**Toenail nippers for thick and ingrown nails**

**Who needs them and why**
- Older people, people with diabetes and home carers, whose nails are too thick for ordinary clippers.
- They cut a softened nail in small bites, close to the skin, with one hand.

**Goals**
- Points that reach into the corner of an ingrown nail, and a cutting face that lies close along the toe.
- After each bite the tool opens by itself, in any position.
- Nothing between the handles that catches skin, hair or clippings.
- Secure in a wet hand.
- In a drawer or bag, points and edges are covered.

**Targets**
- Cutting edge: at least 17 mm long.
- Tip opening: at least 9 mm.
- Span across the open handles: 90 mm at most, for small hands.
- Force at mid-edge: at least 2.5 times the squeeze.
- Squeeze that shuts the empty jaws: 5 N at most.
- Shut edges: no gap over 0.02 mm anywhere.
- Strongest squeeze, mid-handle: 300 N, with no lasting bend and no damage to the edges.
- Uncovering the points: 15 N at most.
- Stored size: within 150 x 70 x 15 mm.
- Mass, complete: 80 g at most.

**Duty and environment**
- Five years of weekly use, about 10,000 bites. The edges can be resharpened.
- Damp bathrooms; wiped with alcohol after use. Not sterilised by steam.

**Interfaces and standards**
- It mates with nothing else, and no standard fixes its sizes.

**Volume and making**
- 100,000 a year.
- We are a hand-tool and cutlery maker with our own moulding, stamping, machining, grinding, forging and heat treatment. Regular suppliers cover castings, sintered parts, wire goods, fasteners, rubber, plating and printing.

**Design reasoning**

**Levers, ratio and reach**

The squeeze, the ratio and the edge length fix the proportions. The edge can't start at the pivot, because the joint needs room. I start it 14 mm ahead and run it to 33 mm, which gives 19.1 mm of edge with its middle at 23.5 mm. A ratio of 2.5 then needs the hand at least 59 mm behind the pivot. I put it at 70 mm, which gives 70 / 23.5 = 3.0.

The stored length would allow handles 15 mm longer, but 300 N would then bend them too hard, as the sums below show. A second pair of links would raise the ratio further, but one pivot already gives enough.

For the tips to open 9 mm, the levers must turn about 16 degrees. I take 17.5 degrees: 2 x 33.1 x sin 8.75° = 10.1 mm.

The levers cross in a lap joint, half the 9 mm thickness each. In a box joint one lever passes through the other, which guides it better, but the slot has to be closed around the second lever, and its inner faces can't be ground afterwards. The lap faces can be ground flat after hardening, and the edges need that to stay level.

Both levers are stainless 420, hardened to about 52 HRC. A 304 blade can't be hardened by heat treatment, and plated carbon steel would rust wherever the edge is ground bare. At this volume I drop forge them. Plate blanks would have square handles, and the whole slope of the jaw would have to be milled. Forging asks for a parting through the middle, 5 degrees of draft and round corners. Milling, drilling and grinding then make the faces that fit or cut.

**Bare steel, soft hands**

Each handle is a bow of 103.3 mm radius, slit by a 2 mm slot into two prongs that are open at the tail. A TPE grip of H section slides on, with its web in the slot and a prong in each channel. Overmoulding would bond better, but the mould would have to seal on polished levers that are already riveted together. A plain sleeve on a solid bow would hold by friction alone. Here a 0.7 mm barb on the web snaps into a 4 mm cross hole, and the lips of the pads pinch the steel by 0.15 mm a side.

The slot costs strength. Its round end leaves 6.8 mm of steel height, 3.4 to 4.0 mm wide, with a section modulus of about 14.2 mm³. With the hand 35 mm further back, 300 x 35 / 14.2 gives about 740 MPa against a yield near 1400. Handles 15 mm longer would bring that to about 1050 MPa, and the local peak at the slot's end would pass yield.

The grips are injection moulded. The part is symmetrical about its mid-plane, so one mould serves both handles. The channels are undercut, so two side cores form the backs of the pads and draw first.

**A return that nobody touches**

Leaf springs between the handles are the common answer, but they catch skin and clippings. I put a small compression coil inside the joint, 6 mm behind the pivot, in two facing pockets 2.2 mm deep. It is a bought stainless coil, 4.2 mm in diameter, of 0.7 mm wire with ground ends.

It works between 7.9 mm open and 6.1 mm shut, and is solid at 7.5 x 0.7 = 5.25 mm. At about 8.9 N/mm it pushes with 26 N when shut, so the hand feels 26 x 6 / 70 = 2.2 N. Open, it still gives about 58 Nmm, against some 10 Nmm from a lever's own weight.

The opening stop is hidden too: the square end of the rear plate meets a shoulder under the front jaw.

**Edges that meet, and survive**

The flush side is concave at 40 mm radius, to follow the nail. A hollow behind the edge takes the clipping. The honed bevel is at 45 degrees and leaves a land of 0.03 mm.

If the edges were the only closing stop, 300 N would press them together with 300 x 70 / 23.5 = 890 N. Even spread evenly over 19.1 x 0.03 mm, that is about 1560 MPa, past yield. So each jaw gets an anvil, a ground pad that bears 9.3 to 11.4 mm ahead of the pivot, over about 5 mm². The middle of that area lies about 10 mm ahead of the pivot, so if the anvils took everything, they would carry 300 x 70 / 10 = 2100 N, or about 420 MPa.

The edges lie 0.03 mm back from the centre plane and the anvils 0.02 mm. The tips therefore always meet first, and a squeeze narrows the gap behind them. The price is a gap at the heel on first touch: 2 x 0.03 x (1 - 14/33) = 0.035 mm.

**The pivot**

The rivet carries the hand force plus the closing force, 300 + 2100 = 2400 N if the edges take nothing. It is 304, cold headed and ground, with a 5.97 mm journal in the rear lever's 6 mm bore and a 5 mm tenon in the front lever. Heading hardens the head and journal and leaves the tenon soft enough to spin over. Mean shear in the tenon is 2400 / 19.6 = 122 MPa, just under the 125 or so at which soft 304 yields.

Both heads are countersunk flush, so the joint wipes clean. The rear lever has 0.01 mm of end play. That is less than the journal's side play allows on the 45 degree cone, so a load makes the lever climb the cone and draws the laps together.

**Covering the points**

A latch on the handles would keep the tool shut but leave the points bare. I use a moulded polypropylene cap: a hood over the jaws, an open tray under the joint, and a thumb tab between the handles. Its walls hold the jaws about 3 degrees ajar against the spring. A barb on the left wall snaps in behind the front jaw's hidden shoulder, and a window in the floor frees that wall to flex. The right wall has a window too, and a pad that takes the side thrust. The mould forms barb and pad through these windows.

**Putting it together**

1. Pair the hardened, ground levers, choose a rivet to suit and oil the laps.
2. Press the spring into the rear pocket and hold it down with a shim.
3. Lay the front lever on, open; push it sideways until the holes line up, and draw the shim.
4. Insert the rivet from the back, spin its tenon over and run the joint in.
5. Polish the pair, grind anvils and edges in one holding, hone, passivate and oil the joint again.
6. Slide on the grips, shut the jaws and push on the cap.

**Check against the brief**

The model that follows still lacks three changes asked for below, to the set-back of the edges, the root radii of the lap and the rivet's diameters. It can't be released without them.

Edge length is met at 19.1 mm (at least 17), tip opening at 10.1 mm (at least 9), and open span at 81.5 mm over the end blocks of the grips (at most 90). The mid-edge ratio is met at 3.0 (at least 2.5). Stored size is met at about 131 x 63 x 13 mm (within 150 x 70 x 15), and mass at about 68 g (at most 80). The spring takes 2.2 N of the 5 N closing squeeze, and by the sums it opens the jaws in any position; joint friction has to be tested for both.

Shut, the backs of the jaws meet at about 90 degrees. Whether such points reach into the corner of an ingrown nail has to be tried, and the backs slimmed if not.

The edge gap is **missed** at first touch, with 0.035 mm at the heel. It comes from setting the edges back so that the tips always meet. I estimate that 10 to 13 N on the grips brings it under 0.02 mm, which is to be tested. The set-back must shrink from 0.03 to 0.009 mm, which leaves (2 x 0.009 + 0.01) x (1 - 14/33) = 0.016 mm, with the 0.01 mm that the rear lever can shift on the rivet's cone. Grinding must hold it within 0.003 mm, which is to be tried; the height of the anvils then has to be worked out again, so that they still spare the edges.

The 300 N squeeze is met by the sums in the main sections of the levers, at 740 against 1400 MPa, but **missed** at the notches. The edges still take a share; I estimate up to 1070 MPa on their lands, under yield, which is to be tested. At the 0.5 mm root radii of the lap I estimate 1600 to 1700 MPa, so the steel there yields a little. The slot's end does the same if the hand sits at the tails; its peak at mid-handle has to be worked out, and the slot shortened if that passes yield. The root radii of the lap must grow until 300 N at mid-handle keeps them below yield; how far has to be worked out, and the room for them has to come off the facing plate ends, and may cost some anvil area. The rivet is too thin: mean shear is 122 against about 125 MPa if the edges take nothing, but the peak in a round section is 4/3 of that, 163 MPa. The tenon must grow to about 5.8 mm, which brings the peak to about 121 MPa, and the 5.97 mm journal must grow with it to keep a shoulder. Their holes and countersinks follow, and as only 0.6 mm of steel parts the rear bore from the spring pocket, the pockets must move back. The joint is then to be tested.

Uncovering should take 4 N with the handles squeezed and 10 N without (at most 15); this is to be tested, also after long storage, as the cap's walls creep under the spring. So are the 10,000 bites, the hold of the unglued grips in a wet hand, and the resistance to alcohol.

Resharpening works only if the cut grows with the distance from the pivot, with about 10/33 as much off the anvils as off the tips; a jig for that has still to be designed. An even cut of 0.01 mm would add 2 x 0.01 x (1 - 14/33) = 0.012 mm to the gap at the heel. The step between anvils and edges is 0.010 mm, within 0.004 mm, and changes with the new set-back and anvil height. The spring chamber is closed but not sealed, so it relies on its close fit and the oil; whether these keep rust out in a damp bathroom has to be tested.

design.py (build123d, millimetres) builds the pieces and their assembly, and ends with product, the parts list, where each made piece names the folder of its shop programs. Its other words: bodies: what moves as one, the first standing still; joins: how the copies of a body hold; joints: a tree, each at 0 in the pose drawn; after: joints that move first; holds_by: the pair that keeps a setting, or hand, or load; loose: taken away before the rest moves; flexible: thin and springy; stops: copies that meet at the end of a range; springs: their two ends; order: each copy with the way it comes from, and how far; show: about six seconds of the product at work; set: formed after fitting; bends: pressed aside as the other moves; yearly: how many are made in a year; spec: the ratings, loads, sizes and flows of such a product; turn: leaves its place by turning.

FILE: design.py
"""Toenail nippers: two forged levers in a lap joint, a concealed spring, slide-on grips and a tip cap."""
from functools import cache
from math import cos, degrees, isclose, radians, sin, tan

from build123d import *


# Levers: origin on the pivot in the lap plane, tips toward +y, edges along x = 0.
# Sizes are the front lever's, with the jaw at -x and the handle at +x; the rear lever is mirrored.
THICK = 9
HALF = THICK / 2
HEAD = 6  # half the width of the head
DRAFT = 5  # of the forging
STROKE = 17.5  # from shut to open
AJAR = 3  # the spring opens the jaws so far inside the cap

# Handle: a circular bow, slit into two prongs
BOW_CENTRE, BOW_R = Vector(-78.5, -73), 103.3
BOW_FROM, BOW_TO = 23.5, -9.4  # angles of the neck's step and of the tail
STRIP_NECK, STRIP_TAIL = 3.4, 2.9  # the edge of a prong, bright between the pads
BOW_DRAFT = HALF * tan(radians(DRAFT))
BOW_HALF = STRIP_NECK / 2 + BOW_DRAFT
SLOT = 2
SLOT_END_AT, SLOT_END_D = 21.5, 2.2  # the slot ends round, in a cross hole
LOCK_AT, LOCK_D = -6.5, 4  # cross hole near the tail, for the barb of the grip
CROSS_HOLES = [(SLOT_END_AT, SLOT_END_D), (LOCK_AT, LOCK_D)]


def on_bow(angle, out=0.0):
    """The point at that angle of the bow, so far outside its centre line."""
    return BOW_CENTRE + Vector(BOW_R + out, 0).rotate(Axis.Z, angle)


def along_strip(side, start, end, wider=0.0):
    """Three points of the strip's outer (1) or inner (-1) side between two angles, or so far beside it."""
    taper = (STRIP_NECK - STRIP_TAIL) / (BOW_FROM - BOW_TO)
    return [on_bow(angle, side * ((STRIP_TAIL + taper * (angle - BOW_TO)) / 2 + wider)) for angle in (start, (start + end) / 2, end)]


def across_bow(angle):
    """The plane of a cross hole: x toward the neck, normal outward."""
    return Plane(on_bow(angle), x_dir=Vector(0, 1).rotate(Axis.Z, angle), z_dir=Vector(1, 0).rotate(Axis.Z, angle))


# Head and neck as forged: corner, radius, and the crown by which the side curves in beyond its draft
HEAD_CORNERS = [
    ((HEAD, 8.5), 2, 0),
    ((3.6, 12), 3, 0),  # stock on the inside of the jaw
    ((3.6, 37), 1.5, 0),
    ((-HEAD, 27.4), 20, 0.3),  # back of the jaw
    ((-HEAD, -2), 30, 0.3),  # waist
    ((-6.3, -8.2), 1.5, 0.3),
    ((-3.2, -9.7), 6, 0),  # end of the joint plate
    ((0.6, -10.2), 2.5, 0.3),  # crotch
    (on_bow(BOW_FROM, -BOW_HALF) + Vector(0, 3).rotate(Axis.Z, BOW_FROM), 32, 0),  # the neck runs into the bow
]
NECK_ROOT, NECK_ANGLE = Vector(HEAD, -4), 31
NECK_STEP, NECK_CROWN = 4, 1.8  # the neck ends level with the outer pad
NECK_CURVE = [((13.3, -19.4), 2), ((8, -10.5), 0.5)]  # its rounded outer side: point, crown

# Jaw
JAW_TOP = [(8, 5.6), (24, 3.3), (36, 0.2)]  # y, z of its slope to the tip
EDGE_Y, EDGE_Z, EDGE_R = 26, -41.3, 40  # edge and flush side are concave about this axis
EDGE_ANGLE, EDGE_LAND = 45, 0.03  # the narrow honed bevel, and the hairline that it leaves
EDGE_BACK = 0.03  # from x = 0: the tips meet first, and the squeeze closes the edges toward the heel
HOLLOW_R, HOLLOW_ANGLE, HOLLOW_LAND = 10, 35, 0.15  # the hollow, where it meets x = 0 before honing
HOLLOW_X = HOLLOW_R * sin(radians(HOLLOW_ANGLE))  # its centre: across, and out from the edge's axis
HOLLOW_OUT = EDGE_R + HOLLOW_LAND + HOLLOW_R * cos(radians(HOLLOW_ANGLE))
BEVEL = [(EDGE_R + EDGE_LAND + run * tan(radians(EDGE_ANGLE)), -EDGE_BACK - run) for run in (0, 0.8)]  # radius, x; runs out in the hollow
HEEL_Y, HEEL_ANGLE, HEEL_R = 10.2, 28, 2  # the wall where the hollow ends
RELIEF, RELIEF_R, RELIEF_TO = 0.7, 1.5, 12.7  # opening at the heel of the edge
RELIEF_X = RELIEF_R - RELIEF
LEAD_IN = [(-HEAD, 8.9), (-4.5, 12.3), (-3.8, 18)]  # rebate under the jaw, which spreads the barbs of the cap
LEAD_IN_TOP = -2.3

# Lap joint
LAP_R = 10.8  # shoulder of each handle, clear of the other plate's forged end
ROOT_R, ROOT_CLEAR = 0.5, 0.7  # at the root of every shoulder, and the room that the rear lever leaves for that of the front jaw
PLATE_END, NOSE_R, SEAM = 9.8, 5.5, 0.5  # rounded end of the front plate, and its gap to the rear jaw
NOSE_CENTRE = Vector(RELIEF_X, PLATE_END - NOSE_R)
STOP_Y = 6.5  # square end of the rear plate, which the front jaw meets when open
STOP_R = 1  # inner corner of the front jaw's shoulder
LAP_PLAY = 0.01  # under the journal's play, so that any load climbs the rivet's cone and draws the laps together

# Anvil: a ground pad on each jaw, behind the heel relief and below the front plate, which takes a hard squeeze off the edges
ANVIL_FROM, ANVIL_TOP = STOP_Y + RELIEF_R, -ROOT_CLEAR
ANVIL_BACK = 0.02  # from x = 0: the anvils meet after the edges, at about 20 N on the grips

# Rivet: a journal made hard by heading, and a soft tenon that is spun into the front countersink
BORE, JOURNAL, TENON = 6, 5.97, 5
REAR_SINK, FRONT_SINK = 8, 6.5  # 90 degree countersinks

# Spring, and its pocket in each lap face
SPRING_D, SPRING_WIRE, SPRING_COILS, SPRING_FREE, SPRING_FITTED = 4.2, 0.7, 5.5, 9, 6.4
SPRING_ARM = 6  # behind the pivot
POCKET_SEAT, POCKET_END, POCKET_W, POCKET_DEPTH, POCKET_R = 3.5, -4.85, 4.8, 2.2, 1
POCKET_TURN = -STROKE / 4  # square to the spring at half stroke
POCKET_RELIEFS = [(POCKET_SEAT - POCKET_R, side * (SPRING_D - SPRING_WIRE) / 2) for side in (1, -1)]  # in the sides, so that the seat is flat

# Grip
OUTER_PAD = [(BOW_FROM, 4), (20, 4.5), (17.5, 5.3), (15, 5.6), (7.5, 5.2), (-1.5, 4.4), (BOW_TO - 1, 3.7)]  # angle on the bow, reach
INNER_PAD = 2.9
OUTER_ROUND, INNER_ROUND = 2.2, 1
PINCH = 0.15  # of each pad on the prong, at its lip; it fades toward the web
LOCK_RAMP = 14  # lead-in of the barb on the web
MOUTH = 1  # degrees over which the channels flare, clear of the root of the neck's step
TAIL = -96.5
BLOCK = [on_bow(BOW_TO, -3.6), (20.2, TAIL), (26.4, TAIL), on_bow(BOW_TO, 3.9)]
BLOCK_HALF = 6  # half its height
BLOCK_SHOULDER, BLOCK_ROUND, BLOCK_DRAFT = 3.2, 1, 1.5

# Cap, about the same origin. Rows: y, half width, depth and height from the rim of the tray, corner radii below and above
CAP = [(-11, 9.9, 6.2, 7.5, 2, 2), (-7, 8.3, 6.2, 7.5, 2, 2), (-2, 7.7, 6.2, 7.5, 2, 2), (4, 7.6, 6.2, 7.5, 2, 2),
       (10, 7.5, 6.1, 7.5, 2, 2), (14, 7.5, 5, 7.3, 2, 2.1), (17.5, 7.5, 4, 6.3, 2, 3), (22, 7.3, 3.7, 5.9, 2, 3.3),
       (26.5, 6.5, 3.6, 5.1, 2, 3.2), (30.5, 4.9, 3.5, 3.9, 2, 2.6), (33.3, 2.9, 3.4, 2.6, 1.6, 1.8), (35.2, 0.8, 3, 1.3, 0.6, 0.6)]
# The room inside widens toward the tail; the backs of the jaws press on its walls, and the tips stay clear
ROOM = [(-35, 9.2, 5.2, 6.7, 1, 2), (-11, 8.9, 4.9, 6.4, 1, 2), (-7, 7.2, 4.8, 6.3, 1, 2), (-2, 6.7, 4.7, 6.2, 1, 2),
        (10.5, 6.62, 4.6, 6.1, 1, 2), (14, 6.58, 3.6, 6, 1, 2), (17.5, 6.55, 2.6, 5, 1, 2), (20.5, 6.52, 2.55, 4.9, 1, 2),
        (23, 6.3, 2.5, 4.6, 1, 2.2), (27, 5.4, 2.45, 4, 1, 2.2), (30.5, 3.9, 2.4, 2.9, 1, 1.6), (32.8, 2.3, 2.35, 1.8, 0.8, 0.9),
        (34.3, 0.9, 2.3, 0.8, 0.6, 0.6)]
CAP_DRAFT = 1.5
RIM_Y, RIM_R = 14.3, 30  # mouth of the hood
FLARE_X = 8.9  # beyond this the walls end square to the necks
TAB_W, TAB_END, TAB_R = 9.5, -21.3, 12
FLOOR = BLOCK_HALF  # the tray and the end blocks lie on the table

# Catch: a window in the floor frees each wall of the tray. The left barb snaps in behind the front jaw's shoulder, and its square
# back stops on the end of the rear plate; the right one lies against the rear lever and takes the thrust
WINDOW_IN, WINDOW_OUT, WINDOW_FROM, WINDOW_TO, WINDOW_R = 3.8, 6.4, -2, 18, 0.5
SHUT_OFF_X, SHUT_OFF_Y = 4.3, 5.7  # outside and ahead of these, the mould meets its side core on top of the barbs
BARBS = [(-1, 4.75), (1, 5.95)]  # side, and x of the tip
BARB_Y, BARB_LAND, BARB_RAMP, BARB_TOP = 6.7, 0.2, 38, -2.6


def forged_section(z):
    """The outline of a forging at height z above its parting."""
    draft, curve = z * tan(radians(DRAFT)), min(z / HALF, 1) ** 2
    turn = degrees(draft / BOW_R)
    across = Vector(1, 0).rotate(Axis.Z, NECK_ANGLE)
    places = [NECK_ROOT, *(Vector(row[0]) for row in HEAD_CORNERS), on_bow(BOW_FROM, -BOW_HALF)]
    corners, radii = [], []
    for (_, radius, crown), last, place, following in zip(HEAD_CORNERS, places, places[1:], places[2:]):
        before, after, inset = (place - last).normalized(), (following - place).normalized(), draft + crown * curve
        corners.append(place + (before + after).rotate(Axis.Z, 90) * inset / (1 + before.dot(after)))
        radii.append(radius - inset if before.cross(after).Z > 0 else radius + inset)
    with BuildSketch(Plane.XY.offset(z)) as section:
        with BuildLine():
            inner = ThreePointArc(along_strip(-1, BOW_FROM, BOW_TO + turn, BOW_DRAFT - draft))
            outer = ThreePointArc(along_strip(1, BOW_TO + turn, BOW_FROM + turn, BOW_DRAFT - draft))
            Line(inner @ 1, outer @ 0)
            step = Line(outer @ 1, on_bow(BOW_FROM + turn, NECK_STEP - draft - NECK_CROWN * curve))
            neck = Spline(step @ 1, *(Vector(point) - across * (draft + crown * curve) for point, crown in NECK_CURVE),
                          NECK_ROOT - (draft, 0), tangents=[outer % 1, (0, 1)])
            FilletPolyline(neck @ 1, *corners, inner @ 0, radius=radii)
        make_face()
        fillet(section.vertices().sort_by_distance(step @ 0)[0], step.length / 2)  # root of the step, under the grip
    return section.sketch


@cache
def forging(stock=0):
    """A lever before machining, with that much stock on each flat face."""
    with BuildPart() as part:
        loft([forged_section(z) for z in (0, HALF / 2, HALF)])
        if stock:
            loft([forged_section(z) for z in (HALF, HALF + stock)])
        mirror(about=Plane.XY)
        with BuildSketch(Plane.YZ):  # slope to the tip
            with BuildLine():
                top = ThreePointArc(JAW_TOP)
                Polyline(top @ 1, (JAW_TOP[-1][0], THICK), (JAW_TOP[0][0], THICK), top @ 0)
            make_face()
        extrude(amount=2 * HEAD, both=True, mode=Mode.SUBTRACT)
    return part.part


def hollow():
    """The concave face of the jaw, from its rim down to the honed bevel and the cutting edge."""
    axis = Axis((0, EDGE_Y, EDGE_Z), (1, 0, 0))
    past_tip = Plane(axis.position, x_dir=axis.direction, z_dir=Vector(0, -1).rotate(Axis.X, -20))
    heel = Plane((0, HEEL_Y), z_dir=Vector(0, 1).rotate(Axis.Z, -HEEL_ANGLE))
    with BuildPart() as part:
        with BuildSketch(past_tip):
            with Locations((HOLLOW_X, HOLLOW_OUT)):
                Circle(HOLLOW_R)
            with Locations((HEAD / 2, HOLLOW_OUT + 1)):
                Rectangle(2 * HEAD, 2 * HOLLOW_R, align=Align.MAX, mode=Mode.INTERSECT)
        revolve(axis=axis, revolution_arc=50)
        split(bisect_by=heel)
        fillet(part.faces().filter_by(heel)[0].edges().sort_by(SortBy.LENGTH)[-1], HEEL_R)
        split(bisect_by=Plane.YZ.offset(RELIEF_X / 2), keep=Keep.BOTTOM)
        with BuildSketch(past_tip):  # honed bevel
            Polygon([(x, radius) for radius, x in BEVEL] + [(BEVEL[0][1], BEVEL[1][0])], align=None)
        revolve(axis=axis, revolution_arc=39)
    return part.part


def slot():
    """Between the prongs, as far as the middle of its end hole."""
    with BuildPart() as part:
        with BuildSketch():
            Polygon(on_bow(SLOT_END_AT, -HEAD), on_bow(BOW_TO - 1, -HEAD), on_bow(BOW_TO - 1, 2 * HEAD), on_bow(SLOT_END_AT, 2 * HEAD), align=None)
        extrude(amount=SLOT / 2, both=True)
    return part.part


def anvil():
    """The pad that the heel relief leaves standing, between two of its arcs. On the front lever it runs on to the shoulder."""
    with BuildSketch() as sketch:
        with Locations((-ANVIL_BACK, RELIEF_TO)):
            Rectangle(RELIEF_R, RELIEF_TO - ANVIL_FROM, align=Align.MAX)
        with Locations((RELIEF_X, ANVIL_FROM), (RELIEF_X, RELIEF_TO)):
            Circle(RELIEF_R, mode=Mode.SUBTRACT)
    return sketch.sketch


def lever(plate_end, lap_side):
    """What both levers share: prongs, flush side, hollow, edge, heel relief, anvil, lead-in for the cap and spring pocket."""
    with BuildPart() as part:
        add(forging())
        add(slot(), mode=Mode.SUBTRACT)
        for angle, diameter in CROSS_HOLES:
            with Locations(across_bow(angle)):
                Cylinder(diameter / 2, 2 * HEAD, mode=Mode.SUBTRACT)
        with BuildSketch():  # inside of the jaw, heel relief and end of the plate
            with Locations((-EDGE_BACK, RELIEF_TO)):
                Rectangle(2 * HEAD, EDGE_Y, align=Align.MIN)
            with Locations((-RELIEF, plate_end)):
                RectangleRounded(2 * HEAD, RELIEF_TO + RELIEF_R - plate_end, RELIEF_R, align=Align.MIN)
        extrude(amount=THICK, both=True, mode=Mode.SUBTRACT)
        with BuildSketch(Plane.XY.offset(ANVIL_TOP)):
            add(anvil())
        extrude(amount=-HALF - ANVIL_TOP)
        with Locations((0, EDGE_Y, EDGE_Z)):  # flush side
            Cylinder(EDGE_R, 4 * HEAD, rotation=(0, 90, 0), mode=Mode.SUBTRACT)
        add(hollow(), mode=Mode.SUBTRACT)
        with BuildSketch(Plane.XY.offset(LEAD_IN_TOP)):
            Polygon(*LEAD_IN, (-HEAD, LEAD_IN[-1][1]), align=None)
        extrude(amount=-HALF, mode=Mode.SUBTRACT)
        with BuildSketch(Rot(Z=POCKET_TURN) * Pos(0, -SPRING_ARM)):  # spring pocket
            with Locations((POCKET_END, 0)):
                RectangleRounded(POCKET_SEAT - POCKET_END, POCKET_W, POCKET_R, align=(Align.MIN, Align.CENTER))
            with Locations(POCKET_RELIEFS):
                Circle(POCKET_R)
            with Locations((POCKET_SEAT - POCKET_R, 0)):
                Rectangle(2 * POCKET_R, SPRING_D - SPRING_WIRE)
        extrude(amount=-lap_side * POCKET_DEPTH, mode=Mode.SUBTRACT)
    return part.part


def lap_outline():
    with BuildSketch() as sketch:
        Circle(LAP_R)
        Rectangle(2 * LAP_R, PLATE_END + RELIEF_R, align=(Align.CENTER, Align.MIN))
    return sketch.sketch


def roots(part):
    """The inside corners between a lap face and its curved shoulders."""
    return [edge for edge in part.edges().filter_by(GeomType.CIRCLE)
            if abs(edge.center().Z) < LAP_PLAY and any(isclose(edge.radius, radius) for radius in (LAP_R, NOSE_R + SEAM))]


def stop_y(x):
    """The front jaw's hidden shoulder: where the end of the rear plate lies when the jaws are open."""
    return STOP_Y / cos(radians(STROKE)) - x * tan(radians(STROKE))


def make_front_lever():
    with BuildPart() as part:
        add(lever(PLATE_END, lap_side=-1))
        with BuildSketch():  # rounded end of the plate
            with Locations(NOSE_CENTRE):
                Rectangle(LAP_R, LAP_R, align=Align.MIN)
                Circle(NOSE_R, mode=Mode.SUBTRACT)
        extrude(amount=THICK, both=True, mode=Mode.SUBTRACT)
        with BuildPart(mode=Mode.SUBTRACT) as lap:  # up to the anvil and the shoulder that stops the opening
            with BuildSketch(Plane.XY.offset(LAP_PLAY / 2)) as outline:
                add(lap_outline())
                corner = (-ANVIL_BACK, stop_y(-ANVIL_BACK))
                Polygon(corner, (-ANVIL_BACK, 2 * LAP_R), (-LAP_R, 2 * LAP_R), (-LAP_R, stop_y(-LAP_R)), align=None, mode=Mode.SUBTRACT)
                fillet(outline.vertices().sort_by_distance(corner)[0], STOP_R)
            extrude(amount=-THICK)
            fillet(lap.edges().group_by(Axis.Z)[-1], ROOT_R)
        with Locations((0, 0, HALF)):
            CounterSinkHole(TENON / 2, FRONT_SINK / 2, counter_sink_angle=90)
    return part.part


def make_rear_lever():
    with BuildPart() as part:
        add(lever(STOP_Y, lap_side=1))
        mirror(about=Plane.YZ, mode=Mode.REPLACE)
        with BuildSketch(Plane.XY.offset(-LAP_PLAY / 2)):  # lap, between the two curved seams
            add(lap_outline())
            with Locations((0, NOSE_CENTRE.Y)):
                Rectangle(LAP_R, LAP_R, align=Align.MIN, mode=Mode.SUBTRACT)
            with Locations(NOSE_CENTRE):
                Circle(NOSE_R + SEAM)
        extrude(amount=THICK, mode=Mode.SUBTRACT)
        fillet(roots(part), ROOT_R)
        with BuildSketch():  # step in the end of the plate for the root of the front jaw; it stops short of the loaded corner
            with Locations((-RELIEF_X, STOP_Y - ROOT_CLEAR)):
                RectangleRounded(2 * HEAD, PLATE_END - STOP_Y + ROOT_CLEAR, RELIEF_R, align=(Align.MAX, Align.MIN))
        extrude(amount=-ROOT_CLEAR, mode=Mode.SUBTRACT)
        with Locations(Plane((0, 0, -HALF), z_dir=(0, 0, -1))):
            CounterSinkHole(BORE / 2, REAR_SINK / 2, counter_sink_angle=90)
    return part.part


def make_rivet():
    """Countersunk shoulder rivet, as upset. The rear lever runs between its head and the front plate, which sits on its shoulder."""
    with BuildPart() as part:
        with BuildSketch(Plane.XZ):
            Polygon((0, -HALF), (REAR_SINK / 2, -HALF), (JOURNAL / 2, (REAR_SINK - JOURNAL) / 2 - HALF),
                    (JOURNAL / 2, LAP_PLAY / 2), (TENON / 2, LAP_PLAY / 2), (TENON / 2, HALF - (FRONT_SINK - TENON) / 2),
                    (FRONT_SINK / 2, HALF), (0, HALF), align=None)
        revolve(axis=Axis.Z)
    return part.part


def make_spring():
    with BuildPart() as part:
        with BuildSketch():
            Circle(SPRING_D / 2)
            Circle(SPRING_D / 2 - SPRING_WIRE, mode=Mode.SUBTRACT)
        extrude(amount=SPRING_FITTED)
    return part.part


def channels():
    """The room for both prongs in a grip. Its walls follow their draft and lean in a little more, so the lips close on the steel."""
    with BuildPart() as part:
        for z, wider in ((0, BOW_DRAFT + PINCH * SLOT / (THICK - SLOT)), (HALF, -PINCH)):
            with BuildSketch(Plane.XY.offset(z)):
                with BuildLine():
                    inner = ThreePointArc(along_strip(-1, BOW_TO, BOW_FROM + 1, wider))
                    outer = ThreePointArc(along_strip(1, BOW_TO, BOW_FROM - MOUTH, wider))
                    Line(inner @ 0, outer @ 0)
                    Polyline(outer @ 1, on_bow(BOW_FROM + MOUTH, NECK_STEP), inner @ 1)
                make_face()
        loft()
        mirror(about=Plane.XY)
        add(slot(), mode=Mode.SUBTRACT)  # the web
        with BuildSketch(across_bow(SLOT_END_AT)):  # its round nose
            Circle(SLOT / 2)
        with BuildSketch(across_bow(LOCK_AT)):  # its barb: a long ramp in front, and a steep back in the cross hole
            back = SLOT / 2 + LOCK_D * tan(radians(LOCK_RAMP))
            Polygon((LOCK_D / 2, SLOT / 2), (-LOCK_D / 2, back), (-LOCK_D / 2, -back), (LOCK_D / 2, -SLOT / 2), align=None)
            Circle(LOCK_D / 2, mode=Mode.INTERSECT)
        extrude(amount=HEAD, both=True, mode=Mode.SUBTRACT)
    return part.part


def end_block():
    with BuildPart() as part:
        with BuildSketch():
            Polygon(BLOCK, align=None)
        extrude(amount=BLOCK_HALF, taper=BLOCK_DRAFT)
        fillet(part.edges().group_by(Axis.Z)[-1].sort_by(Axis.X)[-1], BLOCK_SHOULDER)
        tail, *_, front = part.faces().sort_by(Axis.Y)
        inner = part.faces().sort_by(Axis.X)[0]
        fillet([edge for face in (front, tail, inner) for edge in face.edges() if edge.center().Z > 1], BLOCK_ROUND)
        mirror(about=Plane.XY)
    return part.part


def make_grip():
    """H section with an end block, about the lever's origin. Turned over, it fits the other handle."""
    with BuildPart() as part:
        with BuildSketch():
            with BuildLine():
                outer = Spline([on_bow(angle, out) for angle, out in OUTER_PAD])
                inner = ThreePointArc([on_bow(angle, -INNER_PAD) for angle, _ in OUTER_PAD[::3]])
                Line(inner @ 0, outer @ 0)
                Line(inner @ 1, outer @ 1)
            make_face()
        extrude(amount=HALF, both=True)
        fillet(part.edges().filter_by(GeomType.BSPLINE), OUTER_ROUND)
        fillet([edge for edge in part.edges().filter_by(GeomType.CIRCLE) if edge.radius > BOW_R / 2], INNER_ROUND)
        add(end_block())
        add(channels(), mode=Mode.SUBTRACT)
    return part.part


def cap_loft(rows, ruled=False):
    """A body along y through rounded sections, which are widest at the rim of the tray."""
    lean = tan(radians(CAP_DRAFT))
    with BuildPart() as part:
        for y, half, depth, height, below, above in rows:
            low, high = half - depth * lean, half - height * lean
            with BuildSketch(Plane.XZ.offset(-y)) as section:
                Polygon((half, 0), (high, height), (-high, height), (-half, 0), (-low, -depth), (low, -depth), align=None)
                fillet(section.vertices().group_by(Axis.Y)[0], below)
                fillet(section.vertices().group_by(Axis.Y)[-1], above)
        loft(ruled=ruled)
    return part.part

def cap_outside():
    with BuildPart() as open_top:  # all that lies over the tray, behind the hood
        Box(4 * HEAD, 2 * RIM_R, THICK, align=(Align.CENTER, Align.CENTER, Align.MIN))
        with Locations((0, RIM_Y + RIM_R)):
            Cone(RIM_R, RIM_R - THICK * tan(radians(CAP_DRAFT)), THICK, align=(Align.CENTER, Align.CENTER, Align.MIN), mode=Mode.SUBTRACT)
    with BuildPart() as part:
        add(cap_loft(CAP))
        add(open_top, mode=Mode.SUBTRACT)
        split(bisect_by=Plane.XY.offset(-FLOOR))
        for side in (1, -1):  # ends of the flared walls
            forward = Vector(0, 1, tan(radians(CAP_DRAFT))).rotate(Axis.Z, side * NECK_ANGLE)
            split(bisect_by=Plane((side * FLARE_X, CAP[0][0]), z_dir=forward))
        with BuildSketch(Plane.XY.offset(-FLOOR)):  # thumb tab
            with Locations((0, TAB_END + TAB_R)):
                Circle(TAB_R)
                Rectangle(TAB_W, 2 * TAB_R, mode=Mode.INTERSECT)
        extrude(amount=FLOOR / 2)
    return part.part

def cap_room():
    """The inside, less its lower corners from the barbs forward: these are moulded through the windows."""
    with BuildPart() as part:
        add(cap_loft(ROOM, ruled=True))
        with Locations([(side * (SHUT_OFF_X + HEAD / 2), SHUT_OFF_Y, BARB_TOP) for side, _ in BARBS]):
            Box(HEAD, 3 * HEAD, HALF, align=(Align.CENTER, Align.MIN, Align.MAX), mode=Mode.SUBTRACT)
    return part.part


def cap_windows():
    """Both windows, each with the outline of its barb."""
    with BuildPart() as part:
        with BuildSketch(Plane.XY.offset(BARB_TOP)) as windows:
            for side, tip in BARBS:
                foot = BARB_Y + BARB_LAND + (WINDOW_OUT - tip) / tan(radians(BARB_RAMP))
                outline = [(WINDOW_IN, WINDOW_FROM), (WINDOW_OUT, WINDOW_FROM), (WINDOW_OUT, BARB_Y), (tip, BARB_Y),
                           (tip, BARB_Y + BARB_LAND), (WINDOW_OUT, foot), (WINDOW_OUT, WINDOW_TO), (WINDOW_IN, WINDOW_TO)]
                Polygon([(side * x, y) for x, y in outline[::side]], align=None)
            ends = windows.vertices().group_by(Axis.Y)
            fillet(ends[0] + ends[-1], WINDOW_R)
        extrude(amount=FLOOR + BARB_TOP + 0.5, dir=(0, 0, -1), taper=-CAP_DRAFT / 2)
    return part.part


def make_cap():
    with BuildPart() as part:
        add(cap_outside())
        add([cap_room(), cap_windows()], mode=Mode.SUBTRACT)
    return part.part


if __name__ == "__main__":
    pivot = Pos(0, 0, FLOOR)
    front, rear = pivot * Rot(Z=AJAR / 2), pivot * Rot(Z=-AJAR / 2)
    grip = make_grip()
    assembly = Compound(children=[
        front * make_front_lever(),  # Front lever-1
        rear * make_rear_lever(),  # Rear lever-1
        pivot * make_rivet(),  # Rivet-1
        pivot * Pos(-SPRING_FITTED / 2, -SPRING_ARM) * Rot(Y=90) * make_spring(),  # Spring-1
        front * grip,  # Grip-1
        rear * Rot(Y=180) * grip,  # Grip-2
        pivot * make_cap(),  # Cap-1
    ])

CAP_OFF = 60
OPEN = STROKE - AJAR
SHUT = -AJAR - 0.1  # the tips meet just past x = 0
LEVERS = ["Front lever-1", "Rear lever-1"]
BOW_X, BOW_Y, _ = BOW_CENTRE.rotate(Axis.Z, AJAR / 2)
SLIDE_ON = BOW_FROM - BOW_TO + 2  # degrees that a grip travels along its bow

product = {
    "name": "Toenail nippers",
    "yearly": 100000,
    "pieces": {
        "Front lever": {"folder": "front_lever", "material": "stainless steel 420", "finish": "polished stainless steel"},
        "Rear lever": {"folder": "rear_lever", "material": "stainless steel 420", "finish": "polished stainless steel"},
        # the rivet is polished and passivated with the riveted levers, which takes its heads level with the plates
        "Rivet": {"folder": "rivet", "material": "stainless steel 304", "finish": "polished stainless steel", "set": True},
        "Spring": {"folder": "spring", "material": "stainless spring steel 301", "finish": "stainless steel"},
        "Grip": {"folder": "grip", "material": "TPE", "finish": "black rubber"},
        "Cap": {"folder": "cap", "material": "PP", "finish": "frosted clear plastic", "flexible": True},
    },
    "bodies": {"front": ["Front lever-1", "Rivet-1", "Grip-1"], "rear": ["Rear lever-1", "Grip-2"], "cap": ["Cap-1"]},
    # a grip holds by the pinch of its pads as well as by the barb that snaps in
    "joins": [["Rivet-1", "Front lever-1", "stake"], ["Grip-1", "Front lever-1", "snap"], ["Grip-2", "Rear lever-1", "snap"]],
    "joints": [
        # the barb holds the cap on, with the jaws ajar or squeezed shut, and lets go at a pull of 4 to 10 N
        {"name": "cap", "type": "slide", "on": "front", "moves": "cap", "at": [0, RIM_Y, FLOOR], "axis": [0, 1, 0],
         "range": [0, CAP_OFF], "loose": True, "holds_by": ["Cap-1", "Front lever-1"]},
        {"name": "jaws", "type": "hinge", "on": "front", "moves": "rear", "at": [0, 0, FLOOR], "axis": [0, 0, -1],
         "range": [SHUT, OPEN], "after": {"cap": CAP_OFF}},
    ],
    # shut: the edges, tips first, and under a squeeze the anvils; open: the end of the rear plate on the shoulder of the front jaw;
    # cap: its barb on the end of the rear plate
    "stops": [{"joint": "jaws", "at": SHUT, "between": LEVERS}, {"joint": "jaws", "at": OPEN, "between": LEVERS},
              {"joint": "cap", "at": 0, "between": ["Cap-1", "Rear lever-1"]}],
    "bends": [["Cap-1", "Front lever-1"], ["Cap-1", "Rear lever-1"]],
    "springs": [{"copy": "Spring-1", "from": ["rear", [-SPRING_FITTED / 2, -SPRING_ARM, FLOOR]],
                 "to": ["front", [SPRING_FITTED / 2, -SPRING_ARM, FLOOR]]}],
    "order": [
        {"put": ["Rear lever-1"]},
        {"put": ["Spring-1"], "from": [0, 0, 1], "travel": 10},  # pinched between the ends of the oiled pocket, and held down by a shim
        {"put": ["Front lever-1"], "from": [0, 0, 1], "travel": 15},  # laid on open, and pushed sideways against the spring
        {"put": ["Rivet-1"], "from": [0, 0, -1], "travel": 15},  # graded to suit the rear lever; once set, the joint is run in with oil
        {"put": ["Grip-1"], "turn": {"at": [BOW_X, BOW_Y, FLOOR], "axis": [0, 0, -1], "angle": SLIDE_ON}, "from": [0, -1, 0], "travel": 10},
        {"put": ["Grip-2"], "turn": {"at": [-BOW_X, BOW_Y, FLOOR], "axis": [0, 0, 1], "angle": SLIDE_ON}, "from": [0, -1, 0], "travel": 10},
        {"put": ["Cap-1"], "from": [0, 1, 0], "travel": CAP_OFF},  # over jaws that are held shut, and then let go
    ],
    "show": [
        {"move": {"cap": CAP_OFF}, "seconds": 1.2},
        {"move": {"jaws": OPEN}, "seconds": 0.8},
        {"move": {"jaws": SHUT}, "seconds": 0.8},
        {"move": {"jaws": OPEN}, "seconds": 0.7},
        {"move": {"jaws": SHUT}, "seconds": 0.8},
        {"move": {"jaws": 0}, "seconds": 0.4},
        {"move": {"cap": 0}, "seconds": 1.2},
    ],
    "spec": {"size": [63, 131, None], "grams": 68, "loads": [{"joint": "jaws", "newtons": 300}]},
}
